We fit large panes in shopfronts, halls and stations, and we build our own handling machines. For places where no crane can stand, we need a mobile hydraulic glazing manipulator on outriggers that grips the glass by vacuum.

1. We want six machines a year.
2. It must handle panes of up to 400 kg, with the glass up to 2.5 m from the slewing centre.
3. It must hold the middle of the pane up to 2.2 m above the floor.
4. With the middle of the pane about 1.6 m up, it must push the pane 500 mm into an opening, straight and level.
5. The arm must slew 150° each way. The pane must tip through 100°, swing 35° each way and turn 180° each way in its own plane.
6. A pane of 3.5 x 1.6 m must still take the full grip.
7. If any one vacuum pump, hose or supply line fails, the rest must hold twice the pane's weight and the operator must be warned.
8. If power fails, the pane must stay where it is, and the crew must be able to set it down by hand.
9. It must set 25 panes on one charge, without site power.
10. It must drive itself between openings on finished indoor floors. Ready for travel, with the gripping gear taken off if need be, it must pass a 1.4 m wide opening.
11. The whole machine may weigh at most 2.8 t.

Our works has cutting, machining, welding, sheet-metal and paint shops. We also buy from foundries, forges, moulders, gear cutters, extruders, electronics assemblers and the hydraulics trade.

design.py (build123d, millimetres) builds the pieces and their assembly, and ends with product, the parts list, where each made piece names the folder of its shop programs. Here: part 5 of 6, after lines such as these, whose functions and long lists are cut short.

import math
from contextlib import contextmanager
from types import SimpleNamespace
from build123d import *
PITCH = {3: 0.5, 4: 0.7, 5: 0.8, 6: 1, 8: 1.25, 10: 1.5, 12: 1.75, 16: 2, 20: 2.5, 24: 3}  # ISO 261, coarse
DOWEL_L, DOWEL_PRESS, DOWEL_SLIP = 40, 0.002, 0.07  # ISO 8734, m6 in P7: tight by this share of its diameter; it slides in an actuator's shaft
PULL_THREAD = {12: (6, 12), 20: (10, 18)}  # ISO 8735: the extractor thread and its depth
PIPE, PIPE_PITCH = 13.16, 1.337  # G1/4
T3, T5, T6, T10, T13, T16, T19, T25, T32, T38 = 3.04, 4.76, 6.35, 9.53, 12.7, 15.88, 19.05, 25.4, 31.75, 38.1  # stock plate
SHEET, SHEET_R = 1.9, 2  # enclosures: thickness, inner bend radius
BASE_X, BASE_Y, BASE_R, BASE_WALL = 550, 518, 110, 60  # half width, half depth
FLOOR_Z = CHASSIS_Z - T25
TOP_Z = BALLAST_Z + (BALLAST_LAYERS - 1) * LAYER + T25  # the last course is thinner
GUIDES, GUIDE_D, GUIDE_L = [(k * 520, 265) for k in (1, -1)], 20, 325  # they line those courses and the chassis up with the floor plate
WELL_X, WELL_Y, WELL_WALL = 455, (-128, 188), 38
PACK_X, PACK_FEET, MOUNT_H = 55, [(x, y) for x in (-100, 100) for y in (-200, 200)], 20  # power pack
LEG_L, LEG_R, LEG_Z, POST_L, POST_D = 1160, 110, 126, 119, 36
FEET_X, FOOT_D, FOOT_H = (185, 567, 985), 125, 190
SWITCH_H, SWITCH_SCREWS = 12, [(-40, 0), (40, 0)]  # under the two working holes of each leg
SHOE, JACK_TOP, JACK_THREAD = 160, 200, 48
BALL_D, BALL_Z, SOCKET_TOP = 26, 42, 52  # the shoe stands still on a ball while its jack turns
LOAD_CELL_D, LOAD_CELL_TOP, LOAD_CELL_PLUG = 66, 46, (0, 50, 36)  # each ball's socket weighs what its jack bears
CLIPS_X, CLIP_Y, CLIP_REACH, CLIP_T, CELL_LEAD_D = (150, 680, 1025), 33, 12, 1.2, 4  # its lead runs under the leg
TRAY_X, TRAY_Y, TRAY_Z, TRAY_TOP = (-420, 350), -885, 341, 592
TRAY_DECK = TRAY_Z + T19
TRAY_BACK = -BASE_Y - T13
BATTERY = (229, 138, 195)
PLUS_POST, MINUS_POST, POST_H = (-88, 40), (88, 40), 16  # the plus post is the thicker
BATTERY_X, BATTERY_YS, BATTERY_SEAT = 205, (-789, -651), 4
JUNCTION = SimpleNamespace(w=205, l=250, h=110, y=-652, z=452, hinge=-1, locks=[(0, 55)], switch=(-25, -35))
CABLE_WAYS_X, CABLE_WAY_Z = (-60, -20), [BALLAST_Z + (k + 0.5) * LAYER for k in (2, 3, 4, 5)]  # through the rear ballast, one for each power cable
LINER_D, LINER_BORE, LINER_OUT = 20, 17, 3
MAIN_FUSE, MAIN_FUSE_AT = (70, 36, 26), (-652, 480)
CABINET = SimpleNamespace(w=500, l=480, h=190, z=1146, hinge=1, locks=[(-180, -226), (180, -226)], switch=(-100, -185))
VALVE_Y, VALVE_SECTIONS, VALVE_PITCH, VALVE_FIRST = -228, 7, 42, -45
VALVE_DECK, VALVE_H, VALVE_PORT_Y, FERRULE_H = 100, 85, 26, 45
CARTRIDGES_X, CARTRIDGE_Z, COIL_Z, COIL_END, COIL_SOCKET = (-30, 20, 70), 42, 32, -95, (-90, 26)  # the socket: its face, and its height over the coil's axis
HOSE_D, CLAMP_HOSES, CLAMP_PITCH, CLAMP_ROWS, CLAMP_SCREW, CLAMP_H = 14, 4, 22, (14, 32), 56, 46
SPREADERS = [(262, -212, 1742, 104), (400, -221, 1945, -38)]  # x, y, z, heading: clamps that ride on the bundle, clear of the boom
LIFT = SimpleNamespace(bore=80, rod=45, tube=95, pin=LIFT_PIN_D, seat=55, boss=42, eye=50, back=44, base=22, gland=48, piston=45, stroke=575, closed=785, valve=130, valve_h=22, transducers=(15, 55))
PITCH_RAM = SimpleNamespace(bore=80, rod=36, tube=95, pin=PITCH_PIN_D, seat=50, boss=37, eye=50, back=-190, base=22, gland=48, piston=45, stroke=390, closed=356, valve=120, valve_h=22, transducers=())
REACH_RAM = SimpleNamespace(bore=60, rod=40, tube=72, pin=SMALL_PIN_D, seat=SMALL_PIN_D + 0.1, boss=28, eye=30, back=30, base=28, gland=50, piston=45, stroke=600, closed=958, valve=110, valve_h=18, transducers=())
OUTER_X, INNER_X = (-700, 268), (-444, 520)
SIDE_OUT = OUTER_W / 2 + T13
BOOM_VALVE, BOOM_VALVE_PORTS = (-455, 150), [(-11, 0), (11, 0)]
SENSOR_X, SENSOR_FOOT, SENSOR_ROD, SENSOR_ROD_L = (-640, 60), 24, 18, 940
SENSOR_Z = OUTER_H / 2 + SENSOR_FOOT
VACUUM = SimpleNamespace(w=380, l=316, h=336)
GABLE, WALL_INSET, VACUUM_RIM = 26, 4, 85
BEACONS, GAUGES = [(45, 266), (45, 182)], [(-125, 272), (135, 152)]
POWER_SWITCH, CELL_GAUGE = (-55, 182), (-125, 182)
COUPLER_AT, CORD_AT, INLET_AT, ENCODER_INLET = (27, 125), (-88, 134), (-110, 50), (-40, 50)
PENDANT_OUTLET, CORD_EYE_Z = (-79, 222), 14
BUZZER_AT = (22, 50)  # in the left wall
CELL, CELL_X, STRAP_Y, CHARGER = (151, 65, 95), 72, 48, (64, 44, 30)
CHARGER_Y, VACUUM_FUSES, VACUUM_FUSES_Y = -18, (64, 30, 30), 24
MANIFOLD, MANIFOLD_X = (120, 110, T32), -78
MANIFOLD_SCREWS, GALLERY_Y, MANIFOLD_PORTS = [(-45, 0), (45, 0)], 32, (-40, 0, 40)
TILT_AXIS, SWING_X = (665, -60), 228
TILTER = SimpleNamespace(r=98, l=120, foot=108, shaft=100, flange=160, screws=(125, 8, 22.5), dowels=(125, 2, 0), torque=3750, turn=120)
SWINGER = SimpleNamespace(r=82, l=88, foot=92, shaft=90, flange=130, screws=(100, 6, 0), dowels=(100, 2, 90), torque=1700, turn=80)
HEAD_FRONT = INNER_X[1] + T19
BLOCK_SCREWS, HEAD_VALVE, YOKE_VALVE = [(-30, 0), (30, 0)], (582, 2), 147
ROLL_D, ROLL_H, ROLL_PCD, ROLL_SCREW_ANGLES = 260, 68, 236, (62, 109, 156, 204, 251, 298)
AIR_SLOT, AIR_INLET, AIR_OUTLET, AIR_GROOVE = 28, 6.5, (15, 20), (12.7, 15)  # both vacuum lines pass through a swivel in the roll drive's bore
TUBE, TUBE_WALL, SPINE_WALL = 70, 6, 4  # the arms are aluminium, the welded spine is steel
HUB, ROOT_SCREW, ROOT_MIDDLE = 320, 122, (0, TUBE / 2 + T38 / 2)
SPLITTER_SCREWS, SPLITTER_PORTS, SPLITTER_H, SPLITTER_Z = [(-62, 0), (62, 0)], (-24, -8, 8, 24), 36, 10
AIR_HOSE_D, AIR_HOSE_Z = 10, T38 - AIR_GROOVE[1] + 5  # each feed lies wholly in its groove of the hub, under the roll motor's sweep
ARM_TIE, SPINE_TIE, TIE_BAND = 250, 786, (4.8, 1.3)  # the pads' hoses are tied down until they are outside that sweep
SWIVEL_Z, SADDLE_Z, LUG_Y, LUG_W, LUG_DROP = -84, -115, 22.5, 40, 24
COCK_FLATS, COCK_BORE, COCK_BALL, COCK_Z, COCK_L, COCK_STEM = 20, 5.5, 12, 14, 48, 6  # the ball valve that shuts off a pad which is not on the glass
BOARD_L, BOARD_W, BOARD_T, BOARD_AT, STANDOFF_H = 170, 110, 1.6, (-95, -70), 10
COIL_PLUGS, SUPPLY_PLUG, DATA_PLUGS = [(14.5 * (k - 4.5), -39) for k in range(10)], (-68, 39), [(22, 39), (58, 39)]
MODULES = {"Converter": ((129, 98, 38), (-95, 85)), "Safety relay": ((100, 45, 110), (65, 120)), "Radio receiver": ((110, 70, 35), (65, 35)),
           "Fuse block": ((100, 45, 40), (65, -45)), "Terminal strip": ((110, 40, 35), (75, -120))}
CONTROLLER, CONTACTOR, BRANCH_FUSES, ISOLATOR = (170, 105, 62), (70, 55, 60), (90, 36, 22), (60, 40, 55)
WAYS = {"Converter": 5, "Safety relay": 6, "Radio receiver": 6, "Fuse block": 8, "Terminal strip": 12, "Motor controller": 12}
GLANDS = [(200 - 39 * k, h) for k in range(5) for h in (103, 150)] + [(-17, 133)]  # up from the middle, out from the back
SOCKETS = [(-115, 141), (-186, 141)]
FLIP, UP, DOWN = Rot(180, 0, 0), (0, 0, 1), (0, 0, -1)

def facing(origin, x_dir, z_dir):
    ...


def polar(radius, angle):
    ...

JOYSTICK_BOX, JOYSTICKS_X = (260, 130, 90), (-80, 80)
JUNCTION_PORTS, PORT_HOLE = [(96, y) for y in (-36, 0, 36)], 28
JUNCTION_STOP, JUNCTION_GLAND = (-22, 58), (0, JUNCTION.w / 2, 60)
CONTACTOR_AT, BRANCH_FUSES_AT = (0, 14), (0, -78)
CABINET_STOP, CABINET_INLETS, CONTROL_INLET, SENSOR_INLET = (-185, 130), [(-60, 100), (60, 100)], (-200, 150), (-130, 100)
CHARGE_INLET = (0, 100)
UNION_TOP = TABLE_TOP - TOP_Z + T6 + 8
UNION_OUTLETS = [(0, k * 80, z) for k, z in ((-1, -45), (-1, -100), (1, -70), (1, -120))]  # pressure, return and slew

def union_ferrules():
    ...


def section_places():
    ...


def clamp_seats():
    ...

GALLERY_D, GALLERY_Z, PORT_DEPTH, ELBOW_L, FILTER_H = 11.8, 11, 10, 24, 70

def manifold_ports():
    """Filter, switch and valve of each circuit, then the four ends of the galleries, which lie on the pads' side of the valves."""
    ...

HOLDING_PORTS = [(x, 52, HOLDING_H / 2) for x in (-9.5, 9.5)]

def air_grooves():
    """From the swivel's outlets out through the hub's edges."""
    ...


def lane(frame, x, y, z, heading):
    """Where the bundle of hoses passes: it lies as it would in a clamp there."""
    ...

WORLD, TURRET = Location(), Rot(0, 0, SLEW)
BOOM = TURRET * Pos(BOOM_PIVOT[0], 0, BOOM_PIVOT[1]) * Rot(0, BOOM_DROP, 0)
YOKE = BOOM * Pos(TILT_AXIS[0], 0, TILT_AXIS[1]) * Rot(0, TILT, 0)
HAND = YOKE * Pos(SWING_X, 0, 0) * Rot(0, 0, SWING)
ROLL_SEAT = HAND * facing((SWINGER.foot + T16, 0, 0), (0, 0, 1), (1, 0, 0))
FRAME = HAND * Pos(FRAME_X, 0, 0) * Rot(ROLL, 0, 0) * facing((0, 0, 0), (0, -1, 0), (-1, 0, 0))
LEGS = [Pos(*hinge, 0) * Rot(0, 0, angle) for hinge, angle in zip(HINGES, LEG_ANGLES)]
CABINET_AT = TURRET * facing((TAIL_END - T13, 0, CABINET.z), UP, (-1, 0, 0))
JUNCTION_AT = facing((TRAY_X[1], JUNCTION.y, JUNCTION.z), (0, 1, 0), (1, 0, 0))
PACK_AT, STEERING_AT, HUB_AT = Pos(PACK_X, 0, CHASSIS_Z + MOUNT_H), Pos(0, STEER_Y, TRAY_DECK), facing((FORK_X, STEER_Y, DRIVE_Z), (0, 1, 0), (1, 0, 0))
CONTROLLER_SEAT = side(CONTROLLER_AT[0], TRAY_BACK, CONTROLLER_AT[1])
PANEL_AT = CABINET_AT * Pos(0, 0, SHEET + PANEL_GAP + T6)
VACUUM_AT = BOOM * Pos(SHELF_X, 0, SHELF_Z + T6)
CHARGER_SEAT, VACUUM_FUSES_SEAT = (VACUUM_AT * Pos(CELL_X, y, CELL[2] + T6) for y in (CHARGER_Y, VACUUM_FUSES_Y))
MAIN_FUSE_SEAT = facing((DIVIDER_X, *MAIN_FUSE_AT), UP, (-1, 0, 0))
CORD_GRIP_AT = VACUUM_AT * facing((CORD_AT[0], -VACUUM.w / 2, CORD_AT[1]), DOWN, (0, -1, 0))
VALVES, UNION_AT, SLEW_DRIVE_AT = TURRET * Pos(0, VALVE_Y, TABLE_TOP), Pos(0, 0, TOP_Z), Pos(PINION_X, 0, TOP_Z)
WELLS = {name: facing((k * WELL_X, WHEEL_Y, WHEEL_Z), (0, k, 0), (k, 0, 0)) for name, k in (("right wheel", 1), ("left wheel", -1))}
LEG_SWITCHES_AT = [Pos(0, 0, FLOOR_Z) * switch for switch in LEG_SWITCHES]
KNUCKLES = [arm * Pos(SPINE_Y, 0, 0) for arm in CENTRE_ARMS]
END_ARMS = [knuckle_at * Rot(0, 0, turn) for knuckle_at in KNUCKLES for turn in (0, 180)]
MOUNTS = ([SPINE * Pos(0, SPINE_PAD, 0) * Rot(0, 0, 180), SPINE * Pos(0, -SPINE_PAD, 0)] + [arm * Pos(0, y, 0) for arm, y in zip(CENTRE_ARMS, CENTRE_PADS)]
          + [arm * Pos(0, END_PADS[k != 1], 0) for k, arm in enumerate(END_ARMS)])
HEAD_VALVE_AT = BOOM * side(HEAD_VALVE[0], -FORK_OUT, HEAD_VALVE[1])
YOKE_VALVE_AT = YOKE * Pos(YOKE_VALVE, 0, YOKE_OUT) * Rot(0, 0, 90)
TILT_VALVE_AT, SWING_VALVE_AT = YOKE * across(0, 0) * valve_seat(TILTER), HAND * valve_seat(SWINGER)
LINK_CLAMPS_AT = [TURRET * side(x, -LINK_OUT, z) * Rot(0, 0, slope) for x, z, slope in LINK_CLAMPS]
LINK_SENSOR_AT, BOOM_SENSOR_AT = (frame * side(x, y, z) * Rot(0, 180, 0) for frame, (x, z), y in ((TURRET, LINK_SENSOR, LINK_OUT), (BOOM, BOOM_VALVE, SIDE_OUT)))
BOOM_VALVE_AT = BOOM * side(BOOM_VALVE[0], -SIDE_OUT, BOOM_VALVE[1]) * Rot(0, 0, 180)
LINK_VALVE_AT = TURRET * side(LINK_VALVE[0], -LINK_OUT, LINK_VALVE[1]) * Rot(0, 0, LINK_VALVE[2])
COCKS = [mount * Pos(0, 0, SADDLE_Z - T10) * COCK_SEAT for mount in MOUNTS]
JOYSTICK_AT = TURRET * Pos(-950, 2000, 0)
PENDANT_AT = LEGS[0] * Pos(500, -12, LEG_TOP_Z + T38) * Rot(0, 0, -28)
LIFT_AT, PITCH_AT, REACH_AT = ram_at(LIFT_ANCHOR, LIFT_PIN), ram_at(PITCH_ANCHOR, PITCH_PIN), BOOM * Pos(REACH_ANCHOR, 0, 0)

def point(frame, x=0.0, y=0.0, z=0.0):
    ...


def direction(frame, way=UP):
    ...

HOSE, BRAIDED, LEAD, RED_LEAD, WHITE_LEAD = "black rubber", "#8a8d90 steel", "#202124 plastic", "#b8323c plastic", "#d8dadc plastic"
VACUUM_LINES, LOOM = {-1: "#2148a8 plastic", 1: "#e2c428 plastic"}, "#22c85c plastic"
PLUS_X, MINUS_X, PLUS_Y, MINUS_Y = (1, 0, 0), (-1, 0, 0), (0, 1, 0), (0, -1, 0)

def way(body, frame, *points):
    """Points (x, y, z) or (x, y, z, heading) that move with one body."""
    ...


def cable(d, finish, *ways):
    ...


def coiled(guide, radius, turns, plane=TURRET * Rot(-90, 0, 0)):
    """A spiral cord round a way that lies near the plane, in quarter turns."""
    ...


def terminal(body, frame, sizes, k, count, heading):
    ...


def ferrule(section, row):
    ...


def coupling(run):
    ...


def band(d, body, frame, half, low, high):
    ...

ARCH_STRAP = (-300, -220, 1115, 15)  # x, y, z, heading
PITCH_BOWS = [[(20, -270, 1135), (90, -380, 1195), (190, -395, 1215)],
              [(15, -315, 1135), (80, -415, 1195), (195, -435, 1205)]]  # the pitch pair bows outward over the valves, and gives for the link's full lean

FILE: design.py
def turret_hoses():
    """Pressure, return and slew go back to the tail and on to the rotary union, and from its other side to the pump and the slew motor; lift and pitch go to their cylinders."""
    hoses = []
    for k, (section, row) in enumerate(((-1, 0), (-1, 1), (0, 0), (0, 1))):
        x, y, s, d = -88 + 43 * (section + 1), VALVE_Y + (VALVE_PORT_Y, -VALVE_PORT_Y)[row], 17 * k, 16 if section < 0 else HOSE_D
        inlet, outlet = union_ferrules()[(0, 3, 1, 2)[k]], UNION_OUTLETS[k]
        hoses.append(cable(d, HOSE, ferrule(section, row),
                           way("turret", TURRET, (x - 45, y, 1075 + s), (x - 130, y + 5, 1105 + s), (ARCH_STRAP[0], ARCH_STRAP[1], ARCH_STRAP[2] - 25 + s), (-420, -220, 1050 + s), (-590, -228, 1025 + s, MINUS_X), (-668, -155, 1010 + s, (0, 1, -0.25)), (-585, -78 - 19 * (k % 2), 985 + 17 * (k // 2), (1, 0, -0.35)),
                               (-420, -58 - 18 * (k % 2), 905 + 17 * (k // 2)), (-220, -30 - 18 * (k % 2), 880 + 17 * (k // 2)), (inlet[0] - 75, inlet[1] - 12, 900 - 20 * (k // 2)), (*inlet, TOP_Z + UNION_TOP + 30, DOWN))))
        if section < 0:
            hoses.append(cable(d, HOSE, way("base", UNION_AT, (*outlet, MINUS_Y), (0, -140, outlet[2] - 60, DOWN) if row else (35, -170, outlet[2] - 80, (0.5, 0.2, -1))), way("base", PACK_AT, (40 - 80 * row, -75, 230, DOWN))))
        else:
            hoses.append(cable(d, HOSE, way("base", UNION_AT, (*outlet, PLUS_Y), (-70, 175 - 20 * row, outlet[2] - 20)), way("base", SLEW_DRIVE_AT, (50 - 30 * row, 165 + 20 * row, -140 - 12 * row), (15 - 30 * row, 68, -157, MINUS_Y))))
    for row in (0, 1):
        x, y = section_places()[1], VALVE_Y + (VALVE_PORT_Y, -VALVE_PORT_Y)[row]
        union = way("turret", TURRET, *[(x - run, y + 20, 1200 + 25 * row, MINUS_X) for run in (135, 200)])
        hoses += [coupling(union), cable(HOSE_D, HOSE, ferrule(1, row), way("turret", TURRET, (x - 35, y, 1130 + 25 * row)), union, way("turret", TURRET, (-330, -150, 1185 + 20 * row)),
                                         way("lift barrel", LIFT_AT, (LIFT.valve + 160, -70 + 22 * row, 120), (LIFT.valve + 70, 22 * row - 11, 61, MINUS_X)))]
        port = 19 * row - 9.5
        hoses.append(cable(HOSE_D, HOSE, ferrule(2, row), way("turret", TURRET, *PITCH_BOWS[row]),
                           way("link", TURRET, (444, -215, 1190 + 16 * row), (590, -215, 1290 + 20 * row), (735 - 14 * row, -192, 1392 + 12 * row)), way("link", LINK_VALVE_AT, (-72, port, 24, PLUS_X))))
        hoses.append(cable(10, HOSE, way("link", LINK_VALVE_AT, (port, -19, 25, MINUS_Y), (port - 45, -80 - port, 22, MINUS_X), (-150 - port, -35 - port, 8)), way("link", TURRET, (725, -128, 1365 - 25 * row)),
                           way("pitch barrel", PITCH_AT, (PITCH_RAM.valve + 55 - 25 * row, -80, 10), (PITCH_RAM.valve + 50 - 30 * row, -22, 58, (0, 1, 0.7)))))
        z = (28, 62)[row]  # the shop's own supply, which may stand in for the power pack; it is uncoupled for slewing far and for travel
        hoses.append(cable(16, HOSE, way("turret", VALVES, (-85, -80, z, MINUS_Y), (-65, -190, z - 5)), way("turret", TURRET, (20 + 30 * row, -560, 745 + 30 * row)),
                           way("base", TURRET, (125 + 55 * row, -660, 470), (205 + 45 * row, -690, 170), (200 + 45 * row, -790, 12), (150 + 45 * row, -1000, 8))))
        s = 13 * row  # its leak-oil and load-sensing lines leave under the tail
        hoses.append(cable(12, HOSE, way("turret", VALVES, (-108, 20 + s, 120, MINUS_X)), way("turret", TURRET, (-270, s - 208, 872), (-410 + s, s - 185, 812), (-520 + s, -40, 790), (-600 + s, 220, 750)),
                           way("base", TURRET, (-764 + s, 300, 551 - s), (-885 + s, 345, 395 - s), (-985 + s, 560, 350), (-1020 + s, 880, 70), (-1050 + s, 1250, 7))))
    return hoses + [band(8, "turret", lane(TURRET, *ARCH_STRAP) * Pos(0, y, 0), 42, -13, 13) for y in (-4, 4)]


COUPLINGS = (596, -195, 965, 98)  # x, y, z, heading
LOOP_COUPLINGS = {3: (270, -335, 945, -60), 0: (490, -270, 795, 3)}  # of the roll and the telescope pair
STRAPS = [("turret", TURRET, (370, -320, 830, -32)), ("telescope", BOOM, (335, -200, -470, 42))]  # they ride on the bundle; the second loop hangs low enough for the full stroke


def arm_hoses():
    """A pair each for telescope, tilt, swing and roll. Only the link's two clamps hold them, and nothing slides: the loop under the link's pivot
    gives for lift, the arch between the clamps keeps its length, and the loop under the boom gives for pitch, telescope and wrist."""
    hoses = []
    for column, seat in enumerate(clamp_seats()):
        for row, height in enumerate(CLAMP_ROWS):
            lanes = lambda body, frame, *places: [station for at in places for station in way(body, lane(frame, *at), (seat, 0, height, PLUS_Y))]
            clamp = lambda frame, k=1, on=1: way("link", frame, (k * seat, -16 * k * on, height, (0, k * on, 0)), (k * seat, 16 * k * on, height, (0, k * on, 0)))
            x, port = section_places()[3 + column], 19 * row - 9.5
            common = ferrule(3 + column, row) + way("turret", TURRET, (x + 60, -265 - 40 * row, 1100 - 12 * row)) + lanes("turret", TURRET, LOOP_COUPLINGS[3], STRAPS[0][2], LOOP_COUPLINGS[0])
            if column in LOOP_COUPLINGS:
                hoses.append(coupling(way("turret", lane(TURRET, *LOOP_COUPLINGS[column]), *[(seat, y, height, PLUS_Y) for y in (-25, 25)])))
            if column == 0:  # up the front of the link, and in a free bow to the boom
                hoses.append(cable(HOSE_D, HOSE, common, way("link", TURRET, *[(a, b - height, c) for a, b, c in ((640, -250, 860), (800, -255, 1130), (935, -240, 1400), (945, -185, 1560))]), clamp(LINK_CLAMPS_AT[1], -1, -1),
                                   way("link", TURRET, (790, -225 - height, 1730)), way("boom", BOOM, (-150 + port, -375 - port, 70), (-160 + port, -300 - port, 165 + port), (-280, -150, 150 + port)), way("boom", BOOM_VALVE_AT, (-72, -port, 24, PLUS_X))))
                continue
            union = way("link", lane(TURRET, *COUPLINGS), *[(seat, y, height, PLUS_Y) for y in (-35, 35)])
            hoses.append(coupling(union))
            common += (lanes("link", TURRET, (578, -222, 850, 62)) + union + clamp(LINK_CLAMPS_AT[0])
                       + lanes("link", TURRET, (405, -185, 1450, 114), SPREADERS[0], (235, -221, 1875, 85), (312, -221, 1975, 12), SPREADERS[1], (517, -221, 1810, -46), (678, -190, 1715, -28)) + clamp(LINK_CLAMPS_AT[1], -1)
                       + lanes("link", TURRET, (890, -165, 1510, -88), (862, -175, 1290, -95)) + lanes("telescope", BOOM, (185, -190, -520, -8), STRAPS[1][2]))
            ends = {1: way("telescope", BOOM, (385 - 2 * port, -190, -270), (385 - 2 * port, -165, -80 + port)) + way("telescope", HEAD_VALVE_AT, (-72, port, 24, PLUS_X)),
                    2: way("telescope", BOOM, (610, -250, -420 + port), (810 - port, -270, -240)) + way("yoke", YOKE, (YOKE_VALVE - 20 - port, -230, 20), (YOKE_VALVE - 5 - port, -165, 125)) + way("yoke", YOKE_VALVE_AT, (-72, port, 24, PLUS_X)),
                    3: way("telescope", BOOM, (630, -290, -490 + port), (850 - port, -350, -290)) + way("hand", ROLL_SEAT, (40, 300 + port, -160), (140, 180 + port, -80), (150, 140 + 1.5 * port, 10, UP))}
            hoses.append(cable(HOSE_D, HOSE, common, ends[column]))
    hoses += [band(10, body, lane(frame, *at) * Pos(0, y, 0), 50, 1, 45) for body, frame, at in STRAPS for y in (-5, 5)]
    for k, ((x, _), port) in enumerate(zip(BOOM_VALVE_PORTS, HOLDING_PORTS)):  # from each relief block to its holding valve, with a bow across the joint; the load never rests on these
        y = 22 * k - 11
        hoses.append(cable(10, HOSE, way("boom", BOOM, (BOOM_VALVE[0] + x, -SIDE_OUT, BOOM_VALVE[1], PLUS_Y), (BOOM_VALVE[0] - 55, y - 42, 150, MINUS_X), (-690, y - 40, 132), (-750, y - 15, 92), (-695, y, 48, PLUS_X)),
                           way("boom", REACH_AT, (REACH_RAM.valve, y, 48, PLUS_X))))
        hoses.append(cable(10, BRAIDED, way("telescope", HEAD_VALVE_AT, (y, -19, 25, MINUS_Y), (y - 25, -130, 35), (y + 20, -255 + y, 25)), way("yoke", YOKE, (25 + y, -135, -205 + y)), way("yoke", TILT_VALVE_AT, (*port, MINUS_Y))))
        hoses.append(cable(10, BRAIDED, way("yoke", YOKE_VALVE_AT, (y, -19, 25, MINUS_Y)), way("yoke", YOKE, (SWING_X - 5, -45 + y, 175 - y)), way("hand", HAND, (15 + y, -135, 165 - y)), way("hand", SWING_VALVE_AT, (*port, MINUS_Y))))
    return hoses


def vacuum_lines():
    """Two circuits: blue to the four outer pads, yellow to the four inner ones."""
    lines, floor = [], VACUUM_AT * Pos(0, 0, SHEET)
    elbows = [floor * Pos(MANIFOLD_X, 0, 0) * end for end in manifold_ports()[1][2:]]
    for (k, colour), groove in zip(VACUUM_LINES.items(), air_grooves()[::-1]):
        y, (_, gauge_z), (x, start), depth = k * GALLERY_Y, GAUGES[k > 0], groove[0], TUBE / 2 + AIR_HOSE_Z
        lines += [cable(8, colour, way("boom", floor, (70, k * 122, 281, MINUS_X), (10, k * 122, 250), (-45, k * 122, 175), (-50, k * 122, 120, DOWN))),
                  cable(8, colour, way("boom", floor, (MANIFOLD_X + MANIFOLD_PORTS[2], y, MANIFOLD[2] + 66, UP), (-15, k * 48, 190), (30, k * 75, 290), (68, k * 105, 322), (92, k * 122, 290, DOWN))),
                  cable(8, colour, way("boom", floor, (MANIFOLD_X + MANIFOLD_PORTS[0], y, MANIFOLD[2] + FILTER_H, UP), (-75, k * 65, 160), (5, k * 95, 142), (COUPLER_AT[0], k * 135, 126)), way("boom", VACUUM_AT, (COUPLER_AT[0], k * (VACUUM.w / 2 - 20), COUPLER_AT[1], (0, k, 0)))),
                  cable(6, colour, way("boom", elbows[k < 0], (ELBOW_L, 0, 9.5, PLUS_X)), way("boom", floor, (-143, k * 58, 90), (-90, k * 80, gauge_z - 15)), way("boom", VACUUM_AT, (27 + WALL_INSET - VACUUM.l / 2 - SHEET, GAUGES[k > 0][0], gauge_z, MINUS_X))),
                  cable(10, colour, way("boom", VACUUM_AT, (COUPLER_AT[0], k * (VACUUM.w / 2 + 58), COUPLER_AT[1], (0, k, 0)), (110, k * 300, 110), (200, k * 235, 20)),
                        way("boom", BOOM, (-185, k * 110, 170), (-150, 150 + 70 * k, 155)), coiled(way("boom", BOOM, *[(x, 225 + 32 * k, z) for x, z in ((-80, 105), (60, 95), (200, 70))]), 26, 16),  # slack for telescope, tilt and swing
                        way("boom", BOOM, (255, 200 + 20 * k, -20), (290, 165 + 8 * k, -170)), way("telescope", BOOM, (430, 165 + 8 * k, -200), (600, 175 + 8 * k, -250)),
                        way("hand", ROLL_SEAT, (-290, k * AIR_INLET - 70, -130), (-215, k * AIR_INLET - 10, -25), (-ROLL_D / 2 - 8, k * AIR_INLET, -T16 / 2, PLUS_X), (-25, k * AIR_INLET, -T16 / 2, PLUS_X))),
                  cable(AIR_HOSE_D, colour, way("frame", FRAME, (x, start + 7 * k, depth, (0, k, 0)), (x, k * (HUB / 2 - 20), depth, (0, k, 0))))]
    return lines

def pad_hoses():
    """All leave their splitter flat on a centre arm, under its tie, and keep outside the roll motor's circle from there on."""
    lines, low = [], TUBE / 2 + AIR_HOSE_D / 2
    frame = lambda *points: way("frame", FRAME, *points)
    start = lambda k, x: frame((x, k * (HUB / 2 + SPLITTER_H), TUBE / 2 + SPLITTER_Z, (0, k, 0)), (x, k * ARM_TIE, low, (0, k, 0)))
    end = lambda k: way("frame", COCKS[k], (-25, 45, COCK_L + 70)) + way(f"pad {k + 1}", COCKS[k], (0, 0, COCK_L, DOWN))
    runs = {3: [(-80, 300, 35), (-250, 200, 30), (-320, 0, low + 1, MINUS_Y), (-250, -190, 15), (-150, -250, 0)],
            1: [(-80, 320, low), (-280, 220, 35), (-570, 70, 55), (-700, -20, low + 6), (-715, -90, 5)],
            2: [(40, 330, low + 1), (100, 410, 5)],
            0: [(80, 300, 35), (280, 215, 15), (520, 95, 15), (665, 65, 20), (722, 90, -15)]}
    for x, (k, run) in zip(SPLITTER_PORTS, runs.items()):
        lines.append(cable(AIR_HOSE_D, VACUUM_LINES[1], start(1, x), frame(*run), end(k)))
    for x, k in zip(SPLITTER_PORTS, (7, 6, 5, 4)):
        s, out = math.copysign(1, x), math.copysign(1, point(FRAME.inverse() * MOUNTS[k])[1])
        beside = out * AIR_HOSE_D / 2
        run = frame((s * 80, 2 * beside - 310, low), (s * 330, beside - 190, 40), (s * 570, beside - 55, 52), (s * SPINE_TIE, beside, low, (s, 0, 0)))
        splice = frame(*[(s * (1075 + 3 * step), out * (70 + step), 50, (3 * s, out, 0)) for step in (0, 12)])
        edge = KNUCKLES[s < 0] * facing((-107, s * out * 112, TUBE / 2 + T13 / 2), (-5, 4 * s * out, 0), UP)
        lines += [cable(AIR_HOSE_D, VACUUM_LINES[-1], start(-1, x), run, splice, way("frame", edge, (12, 0, 0, (0, -s * out, 0))), knuckle_run(k), end(k)),
                  band(3, "frame", edge, 20, -8, 8)]
        if out > 0:
            lines.append(cable(AIR_HOSE_D + 4, WHITE_LEAD, splice))
    return lines


def knuckle_run(k):
    """Where a pad's valve lies on the far side of its end arm, the hose crosses the arm's back."""
    return way("frame", END_ARMS[k - 4], (-55, 205, 44), (40, 225, 44)) if k % 2 == 0 else []


def base_wiring():
    top = TRAY_DECK - BATTERY_SEAT + BATTERY[2] + POST_H
    post = lambda battery, at, heading=UP: way("base", WORLD, (BATTERY_X + at[0], BATTERY_YS[battery] + at[1], top, heading))
    box = lambda *points: way("base", JUNCTION_AT, *points)
    here = lambda *points: way("base", WORLD, *points)
    fuse = lambda k, heading: terminal("base", MAIN_FUSE_SEAT, MAIN_FUSE, k, 2, heading)
    isolator = lambda k, heading: terminal("base", JUNCTION_AT * Pos(*JUNCTION.switch, SHEET), ISOLATOR, k, 2, heading)
    contactor = lambda k, heading: terminal("base", JUNCTION_AT * Pos(*CONTACTOR_AT, SHEET), CONTACTOR, k, 4, heading)
    branch = lambda k, heading: terminal("base", JUNCTION_AT * Pos(*BRANCH_FUSES_AT, SHEET), BRANCH_FUSES, k, 10, heading)
    controller = lambda k, heading: terminal("base", CONTROLLER_SEAT, CONTROLLER, k, WAYS["Motor controller"], heading)
    port = lambda k, dy=0, heading=DOWN: box(*[(JUNCTION_PORTS[k][0], JUNCTION_PORTS[k][1] + dy, z, heading) for z in (12, -T13 - 10)][::-heading[2]])
    ballast = lambda column, row, dx=0, dz=0: here(*[(CABLE_WAYS_X[column] + dx, y, CABLE_WAY_Z[row] + dz, PLUS_Y) for y in (TRAY_BACK - LINER_OUT, BASE_WALL + LINER_OUT - BASE_Y)])
    leg_switch = lambda k, heading, dy: way("base", LEG_SWITCHES_AT[k], (-47, dy, SWITCH_H / 2, heading))
    stop, (gland_x, gland_y, gland_z) = (45 - JUNCTION.l / 2, -JUNCTION_STOP[0], JUNCTION_STOP[1]), JUNCTION_GLAND
    wires = [
        cable(11, RED_LEAD, post(0, PLUS_POST, (1, 1, 1.2)), here((BATTERY_X, sum(BATTERY_YS) / 2 + PLUS_POST[1], top + 35)), post(1, MINUS_POST, (1, 1, -1.2))),  # in series
        cable(11, RED_LEAD, post(1, PLUS_POST), here((60, -655, top + 50), (-15, -668, 565)), fuse(1, DOWN)),
        cable(11, RED_LEAD, fuse(0, UP), here((-15, -620, 455, PLUS_Y), (68, -570, 445, PLUS_X), (200, -546, 415)), port(0, -4.5, UP), box((65, -42, 68), (20, -44, 88)), isolator(1, (-1, 0, -0.8))),
        cable(11, RED_LEAD, isolator(0, (-0.6, 0, 1)), box((-62, -38, 88), (-60, -8, 92)), contactor(0, (1, 0, -0.7))),
        cable(11, RED_LEAD, contactor(3, (0.7, 0, 1)), box((65, 0, 78)), port(1, -3), here((200, -546, 450), (68, -568, CABLE_WAY_Z[1]), (22, -575, CABLE_WAY_Z[1], MINUS_X)), ballast(1, 1), here((25, -385, 440)), way("base", PACK_AT, (25, -315, 215, DOWN))),
        cable(11, LEAD, post(0, MINUS_POST, (-1, -0.5, 0.8)), here((170, -785, top + 40), (20, -735, top + 45), (-55, -640, 545)), ballast(0, 2), here((-25, -370, 470)), way("base", PACK_AT, (-25, -315, 215, DOWN))),
        cable(10, LEAD, post(0, MINUS_POST, (-1, -1, 1.3)), here((170, -810, top + 30), (20, -780, 585), (-130, -690, 490)), controller(10, DOWN)),
        cable(7, LEAD, post(0, MINUS_POST), here((290, -725, top + 85), (345, -670, top + 125)), box(*[(gland_x, gland_y + y, gland_z, MINUS_Y) for y in (24, -12)], (45, 50, 76), (58, -45, 70)), branch(9, DOWN)),  # negative
        cable(10, RED_LEAD, contactor(3, (0.2, -1, 1)), box((30, -55, 80)), branch(8, DOWN)),
        cable(5, RED_LEAD, isolator(0, UP), box((-42, -62, 80), (-38, -82, 55)), branch(0, DOWN)),
        cable(7, RED_LEAD, isolator(1, UP), box((-15, -62, 84), (-18, -82, 58)), branch(2, DOWN)),  # charging, through a fuse of its own, with the isolator off
        cable(4, LEAD, contactor(1, UP), box((2, -26, 98), (0, -70, 68)), branch(4, DOWN)),  # its coil
        cable(10, RED_LEAD, branch(7, UP), box((48, -58, 80), (82, 5, 82)), port(2, -5.3), here((200, -546, 480), (68, -578, 476), (-20, -610, 485), (-75, -645, 455), (-115, -650, 430)), controller(11, DOWN)),
        cable(5, LEAD, branch(5, UP), box((40, -76, 62), (100, -25, 62)), port(1, 6), here((200, -557, 465), (68, -582, 462), (-20, -600, 472), (-110, -675, 440), (-155, -650, 425)), controller(9, DOWN)),  # stop circuit, on to the turret
        cable(5, LEAD, box((*stop, PLUS_X), (-66, -20, 52), (-58, -72, 56)), branch(1, DOWN)),
        cable(8, LEAD, controller(0, UP), here((-275, -665, 490), (-240, -725, 540)), way("base", STEERING_AT, (-220, 0, 128, DOWN))),
        cable(11, LEAD, controller(1, UP), here((-290, -675, 405), (-305, -705, TRAY_Z, DOWN), (-330, -750, 230), (-240, -770, 130)), way("fork", HUB_AT, (0, -10, -90), (0, 0, -T16, UP), (0, 0, 0, UP))),
        cable(5, LEAD, controller(5, UP), here((-175, -665, 445), (-80, -600, CABLE_WAY_Z[1] - 3)), ballast(0, 1, 4, -2.5), here((-20, -340, 430)), way("base", PACK_AT, (0, -265, 245, DOWN))),  # pump speed
        cable(5, LEAD, controller(6, UP), here((-170, -655, 458), (-82, -600, CABLE_WAY_Z[1] + 6)), ballast(0, 1, 0, 4.5), here((-110, -300, 420)), way("base", SLEW_DRIVE_AT, (0, -110, -285), (0, -29, -285, PLUS_Y))),  # slew encoder
        cable(5, LEAD, controller(4, UP), here((-185, -675, 450), (-90, -600, CABLE_WAY_Z[1] - 3)), ballast(0, 1, -4, -2.5), here((-100, -400, 430), (-200, -370, 220), (-200, -350, FLOOR_Z + 5, DOWN), (-290, -385, FLOOR_Z - 10)), leg_switch(2, PLUS_X, 6)),
    ]
    for j, k, corner in ((2, 3, (0, -330)), (3, 0, (380, 0)), (0, 1, (0, 350))):  # from switch to switch, clipped under the floor plate
        wires.append(cable(5, LEAD, leg_switch(j, MINUS_X, -6), here((*corner, FLOOR_Z - SWITCH_H / 2)), leg_switch(k, PLUS_X, 6)))
    for k, well in zip((1, -1), WELLS.values()):  # motor and brake of each side wheel
        wires.append(cable(11, LEAD, controller(2 + (k < 0), UP), here((-205, -672 - 8 * k, 395), (-85 + 15 * k, -655 - 12 * k, 395)), ballast(k > 0, 0), here((130 * k - 20, -385, 390), (300 * k, -170, 300)),
                           way("base", well, (-70 * k, 35, -130), (0, 0, -WELL_WALL - 5, UP), (0, 0, -2, UP))))
    feeds = [(8, "Terminal strip", 1, CABINET_INLETS[1], controller(7, UP) + here((-175, -650, 475), (-90, -610, CABLE_WAY_Z[3])) + ballast(0, 3)),  # stop circuit and bus
             (10, "Fuse block", 6, CHARGE_INLET, branch(3, UP) + box((25, -60, 95), (72, 18, 92)) + port(2, 5.3) + here((200, -546, 497), (68, -570, 522), (22, -577, 532, MINUS_X)) + ballast(1, 3)),  # charging
             (8, "Fuse block", 0, CABINET_INLETS[0], branch(6, UP) + box((55, -65, 68)) + port(0, 6) + here((200, -558, 435), (68, -558, 495), (20, -572, CABLE_WAY_Z[2], MINUS_X)) + ballast(1, 2))]  # supply
    for k, (d, name, pole, (x, z), start) in enumerate(feeds):  # each ends on both sides of the slip ring
        (sizes, at), beside = MODULES[name], 10 * (k - 1)
        wires.append(cable(d, LEAD, start, here((2 * beside - 70, -260, 490), (beside - 62, -80, 392)), way("base", UNION_AT, (beside - 18, 0, -185, UP))))
        wires.append(cable(d, LEAD, way("turret", TURRET, (0, beside, TOP_Z + UNION_TOP, UP), (-5, 6 + beside, 870), (-70, 50 + beside, 925), (-260, 50 + beside, 880), (-560, 60 + beside, 825), (-745, -x, 795)),
                           way("turret", CABINET_AT, (-CABINET.l / 2 - 25, -x, z, PLUS_X), (-CABINET.l / 2 + 15, -x, z, PLUS_X), (-70, -x, 145)), terminal("turret", PANEL_AT * Pos(*at, 0), sizes, pole, WAYS[name], DOWN)))
    return wires


def jack_wiring():
    """From each jack's force transducer to its leg's switch."""
    wires, y, z = [], CLIP_Y + CLIP_REACH, LEG_Z - CELL_LEAD_D / 2 - CLIP_T
    for k, (leg, switch) in enumerate(zip(LEGS, LEG_SWITCHES_AT)):
        body, shoe, tip = f"leg {k + 1}", f"shoe {k + 1}", leg * Pos(LEG_L, 0, 0)
        wires.append(cable(CELL_LEAD_D, LEAD, way(shoe, tip, (*LOAD_CELL_PLUG, PLUS_Y)), coiled(way(shoe, tip, (-25, 85, 55)) + way(body, tip, (-60, 80, 80), (-95, 58, 100)), 14, 10, leg)[3:-2],
                           way(body, leg, *[(x + end, y, z, MINUS_X) for x in reversed(CLIPS_X) for end in (6, -6)]),
                           coiled(way(body, leg, (120, 55, 78), (138, 100, 66)) + way("base", switch, (92, -35, 24)), 14, 12, leg)[:-3], way("base", switch, (47, 0, SWITCH_H / 2, MINUS_X))))
    return wires


def control_wiring():
    inside = lambda *points: way("turret", CABINET_AT, *points)
    screw = lambda name, k, heading: terminal("turret", PANEL_AT * Pos(*MODULES[name][1], 0), MODULES[name][0], k, WAYS[name], heading)
    board = lambda x, y, heading: way("turret", PANEL_AT * Pos(*BOARD_AT, STANDOFF_H), (x, y, BOARD_T + 8, heading))
    arch = lambda d, first, last, height: cable(d, LEAD, first, [("turret", (first[0][1] + last[0][1]) / 2 + Vector(direction(CABINET_AT)) * height, None)], last)
    side_y, wires = -CABINET.w / 2, []
    wires += [arch(4, screw("Fuse block", k + 1, UP), screw(name, 1, DOWN), 45) for k, name in enumerate(("Converter", "Safety relay", "Radio receiver"))]
    wires += [arch(4, screw("Safety relay", 3, UP), board(*SUPPLY_PLUG, DOWN), 70), arch(4, screw("Radio receiver", 0, UP), board(*DATA_PLUGS[0], DOWN), 55),
              arch(4, screw("Converter", 4, UP), screw("Terminal strip", 0, DOWN), 75), arch(4, screw("Fuse block", 4, UP), screw("Terminal strip", 7, DOWN), 40),  # 12 V and 24 V
              arch(4, screw("Terminal strip", 3, UP), board(*DATA_PLUGS[1], DOWN), 55),  # bus, stroke and vacuum
              arch(4, screw("Terminal strip", 9, UP), screw("Safety relay", 4, DOWN), 62),  # the base's stop button, and the contactor's coil
              arch(4, screw("Terminal strip", 10, UP), screw("Safety relay", 2, DOWN), 70),  # both channels of the joystick box's stop button
              arch(4, screw("Terminal strip", 8, UP), screw("Radio receiver", 5, DOWN), 50),  # its joysticks
              cable(4, LEAD, inside((CABINET.l / 2 - 45, *CABINET_STOP, MINUS_X), (150, -120, 160), (110, 60, 170)), screw("Safety relay", 5, DOWN)),
              cable(9, LEAD, terminal("turret", PANEL_AT * Pos(*CABINET.switch, 0), ISOLATOR, 1, 2, UP), inside((-40, -170, 135), (50, -90, 120)), screw("Fuse block", 5, DOWN))]  # out and back
    loom = [(-775, -310, 1205), (-649, -315, 1097), (-510, -325, 990), (-314, -335, 931), (-110, -345, 915)]
    plugs = [(x, COIL_SOCKET[0], z + COIL_SOCKET[1]) for xs, z in ((section_places(), VALVE_DECK + COIL_Z), (CARTRIDGES_X, CARTRIDGE_Z)) for x in xs]
    for k, ((x, h), plug) in enumerate(zip(GLANDS, plugs)):
        dy, dz = polar(7, 36 * k)
        wires.append(cable(5, WHITE_LEAD, board(*COIL_PLUGS[k], UP), inside(((x - 140 + 14 * k) / 2 - 10, -160, h - 10), (x, side_y + 15, h, MINUS_Y), (x, side_y - 24, h, MINUS_Y)),
                           way("turret", TURRET, *[(a, b + dy, c + dz) for a, b, c in loom]), way("turret", VALVES, (plug[0] - 25, plug[1] - 32, plug[2] + 4), (*plug, PLUS_Y))))
    wires += [cable(30, LOOM, way("turret", TURRET, *loom)), cable(4, LOOM, coiled(way("turret", TURRET, *loom), 15, 28))]
    (x1, h1), (x2, h2) = SOCKETS
    wires += [cable(7, LEAD, screw("Terminal strip", 2, UP), inside((0, -150, 125), (x1 - 30, -165, h1), (x1, side_y + 20, h1, MINUS_Y))),
              cable(10, LEAD, screw("Fuse block", 7, UP), inside((30, -100, 150), (x2 + 50, -145, h2 + 15), (x2, side_y + 20, h2, MINUS_Y)))]
    wires.append(cable(12, HOSE, inside((x1, side_y - 34, h1, MINUS_Y)), way("turret", TURRET, (-900, -335, 1005), (-965, -300, 975)),
                       coiled(way("turret", TURRET, (-1015, -235, 1005), (-1000, -205, 1180), (-962, -190, 1355), (-885, -150, 1435), (-780, -120, 1432), (-676, -100, 1392), (-547, -100, 1325)), 21, 44),
                       coiled(way("turret", TURRET, (-520, -100, 1316), (-414, -100, 1301), (-256, -90, 1340), (-110, -80, 1429)) + way("boom", TURRET, (42, -60, 1578), (150, -40, 1770), (215, -10, 1900), (285, 60, 2060), (400, 170, 2150)), 21, 32),
                       way("boom", VACUUM_AT, (INLET_AT[0] - 30, VACUUM.w / 2 + 85, INLET_AT[1]), (INLET_AT[0], VACUUM.w / 2 + 34, INLET_AT[1], MINUS_Y))))
    splice, plug = [(-842, -325, z, DOWN) for z in (872, 838)], [(x, -325, z, (-1, 0, 2)) for x, z in ((-755, 1285), (-790, 1355))]
    wires.append(cable(10, LEAD, inside((x2, side_y - 34, h2, MINUS_Y)), way("turret", TURRET, *splice, (-850, -315, 780), (-895, -315, 757), (-946, -315, 846), (-905, -320, 973), (-800, -345, 1130), (-750, -338, 1230), *plug)))
    wires.append(cable(10, RED_LEAD, way("turret", TURRET, plug[1], (-878, -290, 1405), (-963, -300, 1283), (-972, -310, 955)),
                       way("base", TURRET, (-1010, -345, 503), (-1020, -365, 181), (-1060, -420, 6), (-1250, -520, 5))))  # the lead of an outside charger, 29 V 20 A
    wires += [cable(26, LEAD, way("turret", TURRET, *plug)), cable(17, WHITE_LEAD, way("turret", TURRET, *splice))]
    x, z = CONTROL_INLET
    wires.append(cable(8, VACUUM_LINES[1], screw("Terminal strip", 11, UP), inside((95, -60, 160), (-60, 140, 160), (-CABINET.l / 2 + 15, -x, z, MINUS_X), (-CABINET.l / 2 - 25, -x, z, MINUS_X)), way("turret", TURRET, (-872, 205, 687)),
                       way("base", TURRET, (-861, 230, 530), (-874, 300, 380), (-900, 600, 345), (-930, 900, 60), (-960, 1250, 4, PLUS_Y), (-950, 1750, 4, PLUS_Y)),
                       way("base", JOYSTICK_AT, (0, -JOYSTICK_BOX[1] / 2 - 22, 25, PLUS_Y))))
    x, z = SENSOR_INLET  # the sensors' bus, from one to the next
    transducer = lambda k, heading: way("lift barrel", LIFT_AT, (LIFT.valve + LIFT.transducers[k], 70, LIFT.tube / 2 + 8, heading))
    wires += [cable(6, LEAD, screw("Terminal strip", 5, UP), inside((20, -20, 135), (-120, 110, 125), (-CABINET.l / 2 + 15, -x, z, MINUS_X), (-CABINET.l / 2 - 25, -x, z, MINUS_X)),
                    way("turret", TURRET, (-770, 165, 820), (-660, 185, 860), (-590, 180, 1000)), transducer(0, MINUS_Y)),
              cable(6, LEAD, transducer(0, PLUS_Y), way("lift barrel", LIFT_AT, (LIFT.valve + sum(LIFT.transducers) / 2, 105, LIFT.tube / 2 + 8)), transducer(1, MINUS_Y)),
              cable(6, LEAD, transducer(1, PLUS_Y), way("turret", TURRET, (-340, 160, 1010), (0, 135, 950), (280, 175, 900), (440, 185, 815)), way("link", TURRET, (540, 170, 950), (540, 160, 1200), (620, 165, 1420)), way("link", LINK_SENSOR_AT, (0, -34, 15, PLUS_Y)))]
    return wires


def vacuum_wiring():
    floor = VACUUM_AT * Pos(0, 0, SHEET)
    inside = lambda *points: way("boom", floor, *points)
    cell = lambda k, heading: way("boom", VACUUM_AT, (CELL_X - 61, 20 * k, CELL[2] + 6, heading))
    charger = lambda k, heading: terminal("boom", CHARGER_SEAT, CHARGER, k, 6, heading)
    fuse = lambda k, heading: terminal("boom", VACUUM_FUSES_SEAT, VACUUM_FUSES, k, 5, heading)  # a way for each pump, the lamps, the valves with the pendant, and the feed
    switch = lambda k, heading: inside((MANIFOLD_X, k * GALLERY_Y, MANIFOLD[2] + 64, heading))
    valve = lambda k, heading: inside((MANIFOLD_X + MANIFOLD_PORTS[2], k * (GALLERY_Y - 11), MANIFOLD[2] + 58, heading))
    panel = lambda at, heading=MINUS_X: way("boom", VACUUM_AT, (25 + WALL_INSET - VACUUM.l / 2, *at, heading))
    tilt_sensor = lambda k, heading: way("yoke", YOKE, (k * 5, 11, TILTER.r + 7, heading))
    swing_sensor = lambda k, heading: way("hand", HAND, (0, SWINGER.r + 14, k * 5, heading))
    wall, (red, green) = VACUUM.w / 2, BEACONS
    inlet = way("boom", VACUUM_AT, (INLET_AT[0], wall - 20, INLET_AT[1] + 8, (0, 0.5, -1)))
    gland = lambda at: way("boom", VACUUM_AT, (at[0], wall + 24, at[1], MINUS_Y), (at[0], wall - 12, at[1], MINUS_Y))
    wires = [cable(6, LEAD, way("boom", VACUUM_AT, (INLET_AT[0], wall - 20, INLET_AT[1], MINUS_Y), (-135, 140, 100), (-100, 85, 190), (20, 20, 215)), charger(2, DOWN)),
             cable(6, LEAD, way("boom", BOOM, (SENSOR_X[0], 0, SENSOR_Z, MINUS_X), (-690, 10, 120), (-735, 70, 120), (-690, 135, 110), (-520, 130, 75)), way("boom", BOOM_SENSOR_AT, (3, -34, 15, PLUS_Y))),
             cable(6, LEAD, way("boom", BOOM_SENSOR_AT, (-3, -34, 15, MINUS_Y)), way("boom", BOOM, (-440, 170, 80), (-480, 245, 190)), way("boom", VACUUM_AT, (CORD_AT[0] - 5, wall + 65, CORD_AT[1] - 25)), gland(CORD_AT), way("boom", VACUUM_AT, (-100, 165, 100)), inlet),
             cable(5, LEAD, way("hand", ROLL_SEAT, (112, -118, 31, MINUS_Y), (95, -170, -30)), way("hand", HAND, (20, 150, 30)), swing_sensor(1, MINUS_Y)),  # roll encoder
             cable(5, LEAD, swing_sensor(-1, PLUS_Y), way("hand", HAND, (-10, 185, -20)), way("yoke", YOKE, (170, 200, 110), (70, 100, 150)), tilt_sensor(1, MINUS_Y)),
             cable(5, LEAD, tilt_sensor(-1, PLUS_Y), way("yoke", YOKE, (30, 85, 125), (105, 165, 75)), way("telescope", BOOM, (720, 215, -130), (600, 205, -150), (430, 190, -130)),
                   coiled(way("telescope", BOOM, (340, 160, -20)) + way("boom", BOOM, (200, 150, 105), (20, 140, 145)), 12, 20),
                   way("boom", BOOM, (-200, 200, 150), (-400, 255, 225)), gland(ENCODER_INLET), way("boom", VACUUM_AT, (-70, 168, 72)), inlet),
             cable(5, LEAD, charger(3, UP), inside((-10, -25, 185), (-85, -50, 182)), panel(POWER_SWITCH)),  # out and back: it feeds the load terminals
             cable(5, LEAD, charger(5, UP), inside((CELL_X + 20, -5, 168)), fuse(4, DOWN)),
             cable(4, LEAD, fuse(2, UP), inside((45, 50, 170), (20, 95, 95)), way("boom", VACUUM_AT, (BUZZER_AT[0], wall - 25, BUZZER_AT[1], PLUS_Y))),  # the buzzer watches the lamps' supply
             cable(4, LEAD, panel(POWER_SWITCH, PLUS_X), inside((-100, -90, 186)), panel(CELL_GAUGE)),
             cable(4, LEAD, fuse(2, UP), inside((-10, -8, 175)), switch(-1, DOWN)),  # to the first switch's common; the second's is fed by the first's make contact alone
             cable(4, LEAD, switch(-1, UP), inside((MANIFOLD_X, 0, 125)), switch(1, DOWN)),  # their make contacts lie in series, for the green lamp and the valve board
             cable(4, LEAD, switch(1, UP), inside((-90, 40, 160)), panel(green)),
             cable(4, LEAD, switch(1, UP), inside((-105, 85, 135), (-128, 145, 105)), inlet)]
    for k in (-1, 1):
        wires += [cable(4, RED_LEAD if k > 0 else LEAD, cell(k, UP), inside((28, k * 18 - 4, 160)), charger(k > 0, DOWN)),
                  cable(5, LEAD, fuse(k > 0, UP), inside((-20, k * 40, 200), (-88, k * 100, 135), (-95, k * 122, 66, DOWN))),
                  cable(4, LEAD, fuse(3, UP), inside((15, k * 14, 190)), valve(k, DOWN)),
                  cable(4, LEAD, switch(k, UP), inside((-80, red[0] - 25 + 15 * k, red[1] - 40)), panel(red))]  # either break contact sounds the alarm
    face = WALL_INSET - VACUUM.l / 2
    wires.append(cable(8, HOSE, fuse(3, UP), way("boom", VACUUM_AT, (40, -10, 215), (face + 12, *PENDANT_OUTLET, MINUS_X), (face - 24, *PENDANT_OUTLET, MINUS_X), (face - 62, -150, 212), (face - 15, -wall - 25, 195)),
                       way("boom", CORD_GRIP_AT, *[(x, 0, CORD_EYE_Z, PLUS_X) for x in (-14, 14)]),
                       coiled(way("boom", TURRET, (622, -280, 2130), (625, -300, 2020), (658, -300, 1850), (691, -300, 1455)) + way("leg 1", TURRET, (734, -330, 1050), (770, -335, 801), (810, -335, 560)), 20, 32),
                       way("leg 1", PENDANT_AT, (-215, 10, 75), (-125, 0, 34, PLUS_X))))
    return wires


def cables():
    return turret_hoses() + arm_hoses() + vacuum_lines() + pad_hoses() + base_wiring() + jack_wiring() + control_wiring() + vacuum_wiring()


# ================================================================ parts list
STEEL, STRONG, DRAWN, ALLOY, ALUMINIUM = "mild steel S235", "structural steel S355", "steel DC01", "alloy steel 42CrMo4", "aluminium 6061-T6"
BLUE, BOOM_BLUE, YELLOW, AMBER = "#1b2a8c paint", "#2f5ea8 paint", "#f0d21e paint", "#eba81a paint"
GREY, TRAY_GREY, WHITE, BLACK, BRIGHT, ZINC = "#a3aca8 paint", "#6f7a78 paint", "#e6e8e8 paint", "#18191b paint", "aluminium", "zinc steel"
MADE = {
    (STEEL, BLUE): ["Floor plate", "Chassis layer", "Axle layer", "Hinge ring", "Ballast ring", "Rear ballast", "Front ballast", "Top plate"],
    (DRAWN, BLUE): ["Hatch cover"],
    (STEEL, BLACK): ["Deck", "Roller arm", "Roller axle", "Hinge cap", "Hold-down bar", "Battery clamp", "Access cover"],
    (STEEL, YELLOW): ["Leg shoe"],
    (STEEL, AMBER): ["Slot cover"],
    (STEEL, ZINC): ["Pinion washer", "Lift sleeve", "Link sleeve", "Pitch sleeve", "Anchor sleeve", "Reach sleeve", "Pivot cap", "Thrust collar", "Union carrier"],
    (STRONG, ZINC): ["Keeper plate"],
    (STEEL, "blackened steel"): ["Trunnion cap"],
    (STRONG, BOOM_BLUE): ["Outer boom", "Boom side plate", "Trunnion", "Pad cover", "Mouth cover"],
    (STRONG, BLUE): ["Cabinet shelf"],
    (STRONG, YELLOW): ["Inner boom", "Head plate", "Head fork", "Pad frame"],
    (STRONG, BLACK): ["Yoke back", "Yoke arm", "Roll plate", "Fork top", "Fork side"],
    (STRONG, WHITE): ["Spine", "Root plate", "Root gusset"],
    (DRAWN, AMBER): ["Vacuum tray", "Vacuum side", "Vacuum front", "Vacuum panel", "Vacuum lid"],
    (ALLOY, ZINC): ["Leg post"],
    (ALLOY, "steel"): ["Hinge pin", "Main pin", "Lift anchor pin", "Lift rod pin", "Pitch rod pin", "Boom tail pin", "Reach rod pin", "Lock pin", "Slew pinion"],
    ("stainless steel 304", "#7d858c stainless steel"): ["Wear plate", "Tip plate"],
    ("stainless steel 304", "stainless steel"): ["Trunnion shim", "Tilt shim", "Swing shim", "Pad shim", "Top shim", "Rating plate"],
    ("spring steel", ZINC): ["Pad spring"],
    (ALUMINIUM, YELLOW): ["Upper leg plate"],
    (ALUMINIUM, BLUE): ["Lower leg plate"],
    (ALUMINIUM, TRAY_GREY): ["Tray floor", "Tray back", "Tray gusset", "Tray divider", "Tray side"],
    (ALUMINIUM, BLACK): ["Turntable"],
    ("aluminium 5052-H32", BLACK): ["Drum skirt"],
    (ALUMINIUM, BRIGHT): ["Hinge post", "Tip post", "Cabinet panel", "Turret beam", "Turret cheek", "Tail plate", "Tail stay", "Cabinet mount", "Right crescent", "Left crescent", "Link spacer", "Vacuum manifold", "Knuckle spacer", "Crush tube", "Panel spacer"],
    (ALUMINIUM, WHITE): ["Hub plate", "Centre arm", "End arm", "Back knuckle", "Front knuckle"],
    (ALUMINIUM, AMBER): ["Pad sleeve", "Spring plate", "Swivel lug", "Pad saddle", "Swivel eye"],
    ("PA6", "black plastic"): ["Cable liner", "Mouth pad", "Side pad", "Tail pad", "Top pad"],
    ("acrylic", "clear"): ["Window pane"],
    ("FR4", "green"): ["Valve board"],
}


def thread(d, z0, z1, male=True, pitch=None, x=0.0):
    return {"male": male, "d": d, "pitch": pitch or PITCH.get(d, 1.5), "from": [x, 0, z0], "to": [x, 0, z1]}


def sold(title, *parts):
    """A bought unit; each part is (name, material, finish, grams, threads...)."""
    return {name: {"bought": title, "material": material, "finish": finish, "grams": grams, "threads": list(more)} for name, material, finish, grams, *more in parts}


def ram_title(c, ends):
    return f"hydraulic cylinder {c.bore}/{c.rod} x {c.stroke}, {ends}, with counterbalance valve, 210 bar"


def actuator_title(c):
    return f"helical rotary actuator {c.torque} N m at 200 bar, {c.turn} degrees, with its own bearings, end stops and angle sensor"


PORT_THREAD = thread(PIPE, 2 - PORT_DEPTH, 0, pitch=PIPE_PITCH)
BOUGHT = {
    **sold("power pack centre block with gear pump 2.6 cc behind a check valve, hand pump and relief valve 200 bar", ("Pump block", "aluminium", BRIGHT, 10000)),
    **sold("cranked lever with grip, for the power pack's hand pump", ("Pump lever", "steel", BLACK, 680)),
    **sold("knurled thumb screw M6 x 16, stainless", ("Thumb screw", "stainless steel 304", "stainless steel", 22, thread(6, -16, 0))),
    **sold("DC pump motor 24 V 3 kW with speed controller and thermal switch, flange mounted", ("Pump motor", "steel", BLACK, 18000)),
    **sold("oil tank 20 L with breather and 10 micron return filter, filled", ("Oil tank", "steel", GREY, 22000)),
    **sold("rubber buffer 40 x 20 with two M8 studs", ("Rubber mount", "steel", "black rubber", 70, thread(8, -20, 0), thread(8, MOUNT_H, MOUNT_H + 20))),
    **sold("slew drive: 32 cc orbital motor, spring-applied brake, planetary gear 36 to 1, cross-port relief 50 bar, absolute encoder, shaft 32", ("Slew motor case", "cast iron", BLACK, 19000), ("Slew motor shaft", "steel", "steel", 2000)),
    **sold("four-way rotary union 210 bar with a slip ring of 12 ways, 30 A", ("Union body", "steel", ZINC, 6500), ("Union spindle", "steel", "chrome", 7500)),
    **sold("parallel key DIN6885 B 10 x 8 x 50", ("Shaft key", "steel", "steel", 31)),
    **sold("four-point ball slewing ring 720 x 501 x 82, internal gear m6 z85, with lip seals", ("Outer ring", "steel", "blackened steel", 48000), ("Inner ring", "steel", "steel", 52000)),
    **sold("wheel drive 305 x 75, grey polyurethane, 1500 kg: motor 24 V 600 W, planetary gear, spring-applied brake, 220 N m", ("Wheel drive", "steel", BLACK, 9000), ("Side wheel", "aluminium", "#8f9a98 plastic", 6000)),
    **sold(f"ground steel shaft {GUIDE_D} h7 x {GUIDE_L}", ("Guide rod", "steel", "steel", 800)),
    **sold("flat twin inductive switch 24 V, flush, range 5 mm, with one analogue input and bus output, IP67", ("Leg switch", "PA6", "black plastic", 60)),
    **sold("inclination sensor 360 degrees, 24 V, with bus output, IP67", ("Angle sensor", "aluminium", BLACK, 110)),
    **{name: entry for d in (12, 16, 20) for name, entry in sold(f"dowel pin ISO8734 {d} m6 x {DOWEL_L}", (f"Dowel {d}", "steel", "steel", round(d * d / 4.05))).items()},
    **{name: entry for d, (size, _) in PULL_THREAD.items() for name, entry in sold(f"dowel pin ISO8735 {d} m6 x {DOWEL_L} with extractor thread M{size}", (f"Pull dowel {d}", "steel", "steel", round(d * d / 4.5))).items()},

    **sold("washer ISO7093 M12", ("Wide washer", "steel", ZINC, 22)),
    **sold("worm steering gear motor 24 V 200 W with output bearing and encoder, 150 N m", ("Steering case", "aluminium", "#3c4146 paint", 7000), ("Steering output", "steel", "steel", 2200)),
    **sold("wheel hub motor 24 V 600 W, planetary gear, spring-applied brake, 180 N m", ("Hub drive", "steel", BLACK, 8000), ("Drive hub", "steel", "#4a4a48 paint", 5000)),
    **sold("press-on tyre 280 x 100 x 208, rubber on a steel band", ("Drive tyre", "steel", "#4a4a48 rubber", 4000)),
    **sold("open grommet for a 28 mm hole, EPDM", ("Grommet", "rubber", "black rubber", 6)),
    **sold("four-channel motor controller 24 V 100 A with brake outputs; its channels are fused 30, 30, 30 and 15 A", ("Motor controller", "aluminium", "black plastic", 1300)),
    **sold("main contactor 24 V 200 A", ("Main contactor", "PA6", "black plastic", 500)),
    **sold("covered holder with a bolt-down fuse 32 V 200 A", ("Main fuse", "PA6", "black plastic", 120)),
    **sold("fuse block 32 V with fuses of 100 A, 25 A and 15 A, negative bar and control terminals", ("Branch fuses", "PA6", "black plastic", 160)),
    **sold("self-clinching nut M4 for sheet from 1.4 mm", ("Clinch nut", "steel", ZINC, 1, thread(4, -1.4, 2, False))),
    **sold("lithium iron phosphate battery 12.8 V 100 Ah, 200 A, with protection circuit and thermistor, case 22NF", ("Battery", "ABS", "#8e949c plastic", 10000)),
    **sold("mushroom stop button 22 mm, twist release, 2 NC", ("Stop button body", "PA6", ZINC, 45, thread(22, -45, 0)), ("Stop button head", "PA6", "#d0202a plastic", 14)),
    **sold("lockable door handle for an isolator, IP65, single-hole mounting", ("Isolator plate", "PA6", "#f2b40f plastic", 90, thread(22, -16, 0)), ("Isolator knob", "PA6", "#d0202a plastic", 25)),
    **sold("isolator 48 V 200 A with door shaft", ("Main isolator", "PA6", "black plastic", 260)),
    **sold("isolator 48 V 32 A with door shaft", ("Control isolator", "PA6", "black plastic", 180)),
    **{name: entry for kind, box, grams in (("Junction", JUNCTION, (2300, 950, 8)), ("Cabinet", CABINET, (9200, 4100, 18))) for name, entry in {
        **sold(f"steel enclosure {box.l} x {box.w} x {box.h}, IP66, holes to order", (f"{kind} body", DRAWN, GREY, grams[0])),
        **sold(f"door of the enclosure {box.l} x {box.w}", (f"{kind} door", DRAWN, GREY, grams[1])),
        **sold(f"foam gasket of the door {box.l} x {box.w}", (f"{kind} gasket", "foam", "black rubber", grams[2]))}.items()},
    **sold("knurled hinge pin 4 x 40 of an enclosure", ("Door pin", "steel", ZINC, 5)),
    **sold("slotted door screw M6 with sealing head", ("Door screw", "steel", "chrome", 24, thread(6, -14, 0))),
    **sold("self-adhesive foam strip 18 x 2", ("Lid seal", "foam", "black rubber", 2)),
    **sold("rotary switch 22 mm, 12 V 15 A", ("Vacuum power switch", "PA6", "black plastic", 40, thread(22, -25, 0))),
    **sold("battery gauge 22 mm, 12 V", ("Battery gauge", "PC", "black plastic", 20, thread(22, -25, 0))),
    **{name: entry for d in (16, 20, 22, 32) for name, entry in sold(f"locknut M{d} x 1.5", (f"Panel nut {d}", "brass", "nickel", d / 4, thread(d, 0, 5, False, 1.5))).items()},
    **sold("nickel-plated gland M16 x 1.5, cable 4 to 9 mm", ("Cable gland", "brass", "nickel", 26, thread(16, -10, 0, pitch=1.5))),
    **sold("nickel-plated gland M20 x 1.5, cable 7 to 13 mm", ("Large gland", "brass", "nickel", 40, thread(20, -10, 0, pitch=1.5))),
    **sold("cord grip for 8 mm, with a stud M16 x 1.5", ("Cord grip", "brass", "nickel", 95, thread(16, -10, 0, pitch=1.5))),
    **sold("P-clip for a 4 mm lead, M5", ("Cable clip", "PA6", "black plastic", 1)),
    **{name: {**entry, "flexible": True} for piece, length in (("Arm tie", 370), ("Spine tie", 300)) for name, entry in sold(f"cable tie 4.8 x {length}, nylon, 220 N", (piece, "PA6", "black plastic", 2)).items()},
    **sold("bow handle 96 x 26 with two M4 holes", ("Lid handle", "steel", "chrome", 48)),
    **sold("venting plug M16 x 1.5 with membrane", ("Vent plug", "brass", "nickel", 20, thread(16, -10, 0, pitch=1.5))),
    **sold("bow handle 160 x 45 with feet, fixed from the front", ("Hose rail", "steel", "chrome", 170)),
    **sold("keyed circular panel socket M32 with plug, 2 poles of 32 A and 10 of 10 A", ("Cable socket", "aluminium", "#55595c paint", 110, thread(32, -20, 0))),
    **sold("flanged composite bush 40 x 44 x 26, flange 53", ("Leg bush", "steel", "bronze", 60)),
    **sold("flanged composite bush 35 x 39 x 26, flange 47", ("Trunnion bush", "steel", "bronze", 52)),
    **sold("flanged composite bush 50 x 55 x 30, flange 65", ("Pivot bush", "steel", "bronze", 110)),
    **sold("flanged composite bush 50 x 55 x 18, flange 65", ("Anchor bush", "steel", "bronze", 75)),
    **sold("composite bush 50 x 55 x 50", ("Lift eye bush", "steel", "bronze", 160)),
    **sold("composite bush 45 x 50 x 50", ("Pitch eye bush", "steel", "bronze", 145)),
    **sold("heavy machine foot M20 x 125, base 125, stainless, 4000 kg", ("Levelling foot", "stainless steel 304", "stainless steel", 1900, thread(20, 64, FOOT_H))),
    **sold("stem castor 80 mm, M12, 300 kg", ("Castor fork", "steel", WHITE, 330, thread(12, 0, 25)), ("Castor wheel", "PA6", "black plastic", 140)),
    **sold("ball-ended jack screw M24 x 170 with hexagon socket, on a swivel stud with a force transducer 24 V, 4 to 20 mA, 4000 kg", ("Jack screw", "steel", "blackened steel", 570, thread(24, SOCKET_TOP + 6, JACK_TOP)), ("Jack socket", "steel", "blackened steel", 640, thread(24, 2, T25))),
    **sold("nylon wheel 110 x 35, plain bore 15", ("Leg roller", "PA6", "black plastic", 290)),
    **sold("eye bolt DIN580 M16, 700 kg", ("Eye bolt", "steel", "#4d5054 steel", 273, thread(16, -27, 0))),
    **sold("nylon sliding tape 0.75 mm, etched on one side for epoxy", ("Slide tape", "PA6", "white plastic", 30)),
    **sold("mushroom knob 38 x 70 with M8 stud", ("Lock knob", "bakelite", "black plastic", 45, thread(8, -12, 0))),
    **sold("detent pin 10 x 95 with ring, stainless", ("Knuckle pin", "stainless steel 304", "stainless steel", 75)),
    **sold("detent pin 10 x 80 with ring, stainless", ("Mount pin", "stainless steel 304", "stainless steel", 68)),
    **sold("shoulder screw ISO7379 12 x 45, M10", ("Swivel bolt", "steel", "blackened steel", 62, thread(10, -2 * LUG_Y - 16, -2 * LUG_Y))),
    **{name: {**entry, "flexible": True} for d, grams in ((15, 5), (30, 24), (35, 28)) for name, entry in sold(f"spring R-clip for a {d} mm pin", (f"R-clip {d}", "spring steel", ZINC, grams)).items()},
    **sold(ram_title(LIFT, "eye ends bored 55 H7, two pressure transducers 24 V"), ("Lift barrel", "steel", BLACK, 15500), ("Lift rod", "steel", "chrome", 11000)),
    **sold(ram_title(PITCH_RAM, "mid trunnions, rod eye bored 50 H7"), ("Pitch barrel", "steel", BLACK, 15500), ("Pitch rod", "steel", "chrome", 6200)),
    **sold(ram_title(REACH_RAM, "eye ends"), ("Reach barrel", "steel", BLACK, 9000), ("Reach rod", "steel", "chrome", 9800)),
    **sold("stroke transducer 600 mm, 24 V, 4 to 20 mA", ("Sensor housing", "aluminium", BLACK, 1500), ("Sensor rod", "aluminium", "chrome", 700, {**thread(10, 0, 0), "from": [INNER_X[1], 0, 0], "to": [HEAD_FRONT + 12, 0, 0]})),
    **sold("seven-station valve manifold with enable, unloading and changeover cartridges, each with a detented manual override, 24 V, 210 bar", ("Valve manifold", "aluminium", BLACK, 9000)),
    **sold("proportional 4/3 valve, two coils 24 V 0.8 A, detented push-pull manual override, 210 bar", ("Valve section", "steel", "#585d60 steel", 2300)),
    **sold("bar clamp for eight hoses of 14", ("Hose clamp", "PP", "#2c2d2f plastic", 120)),
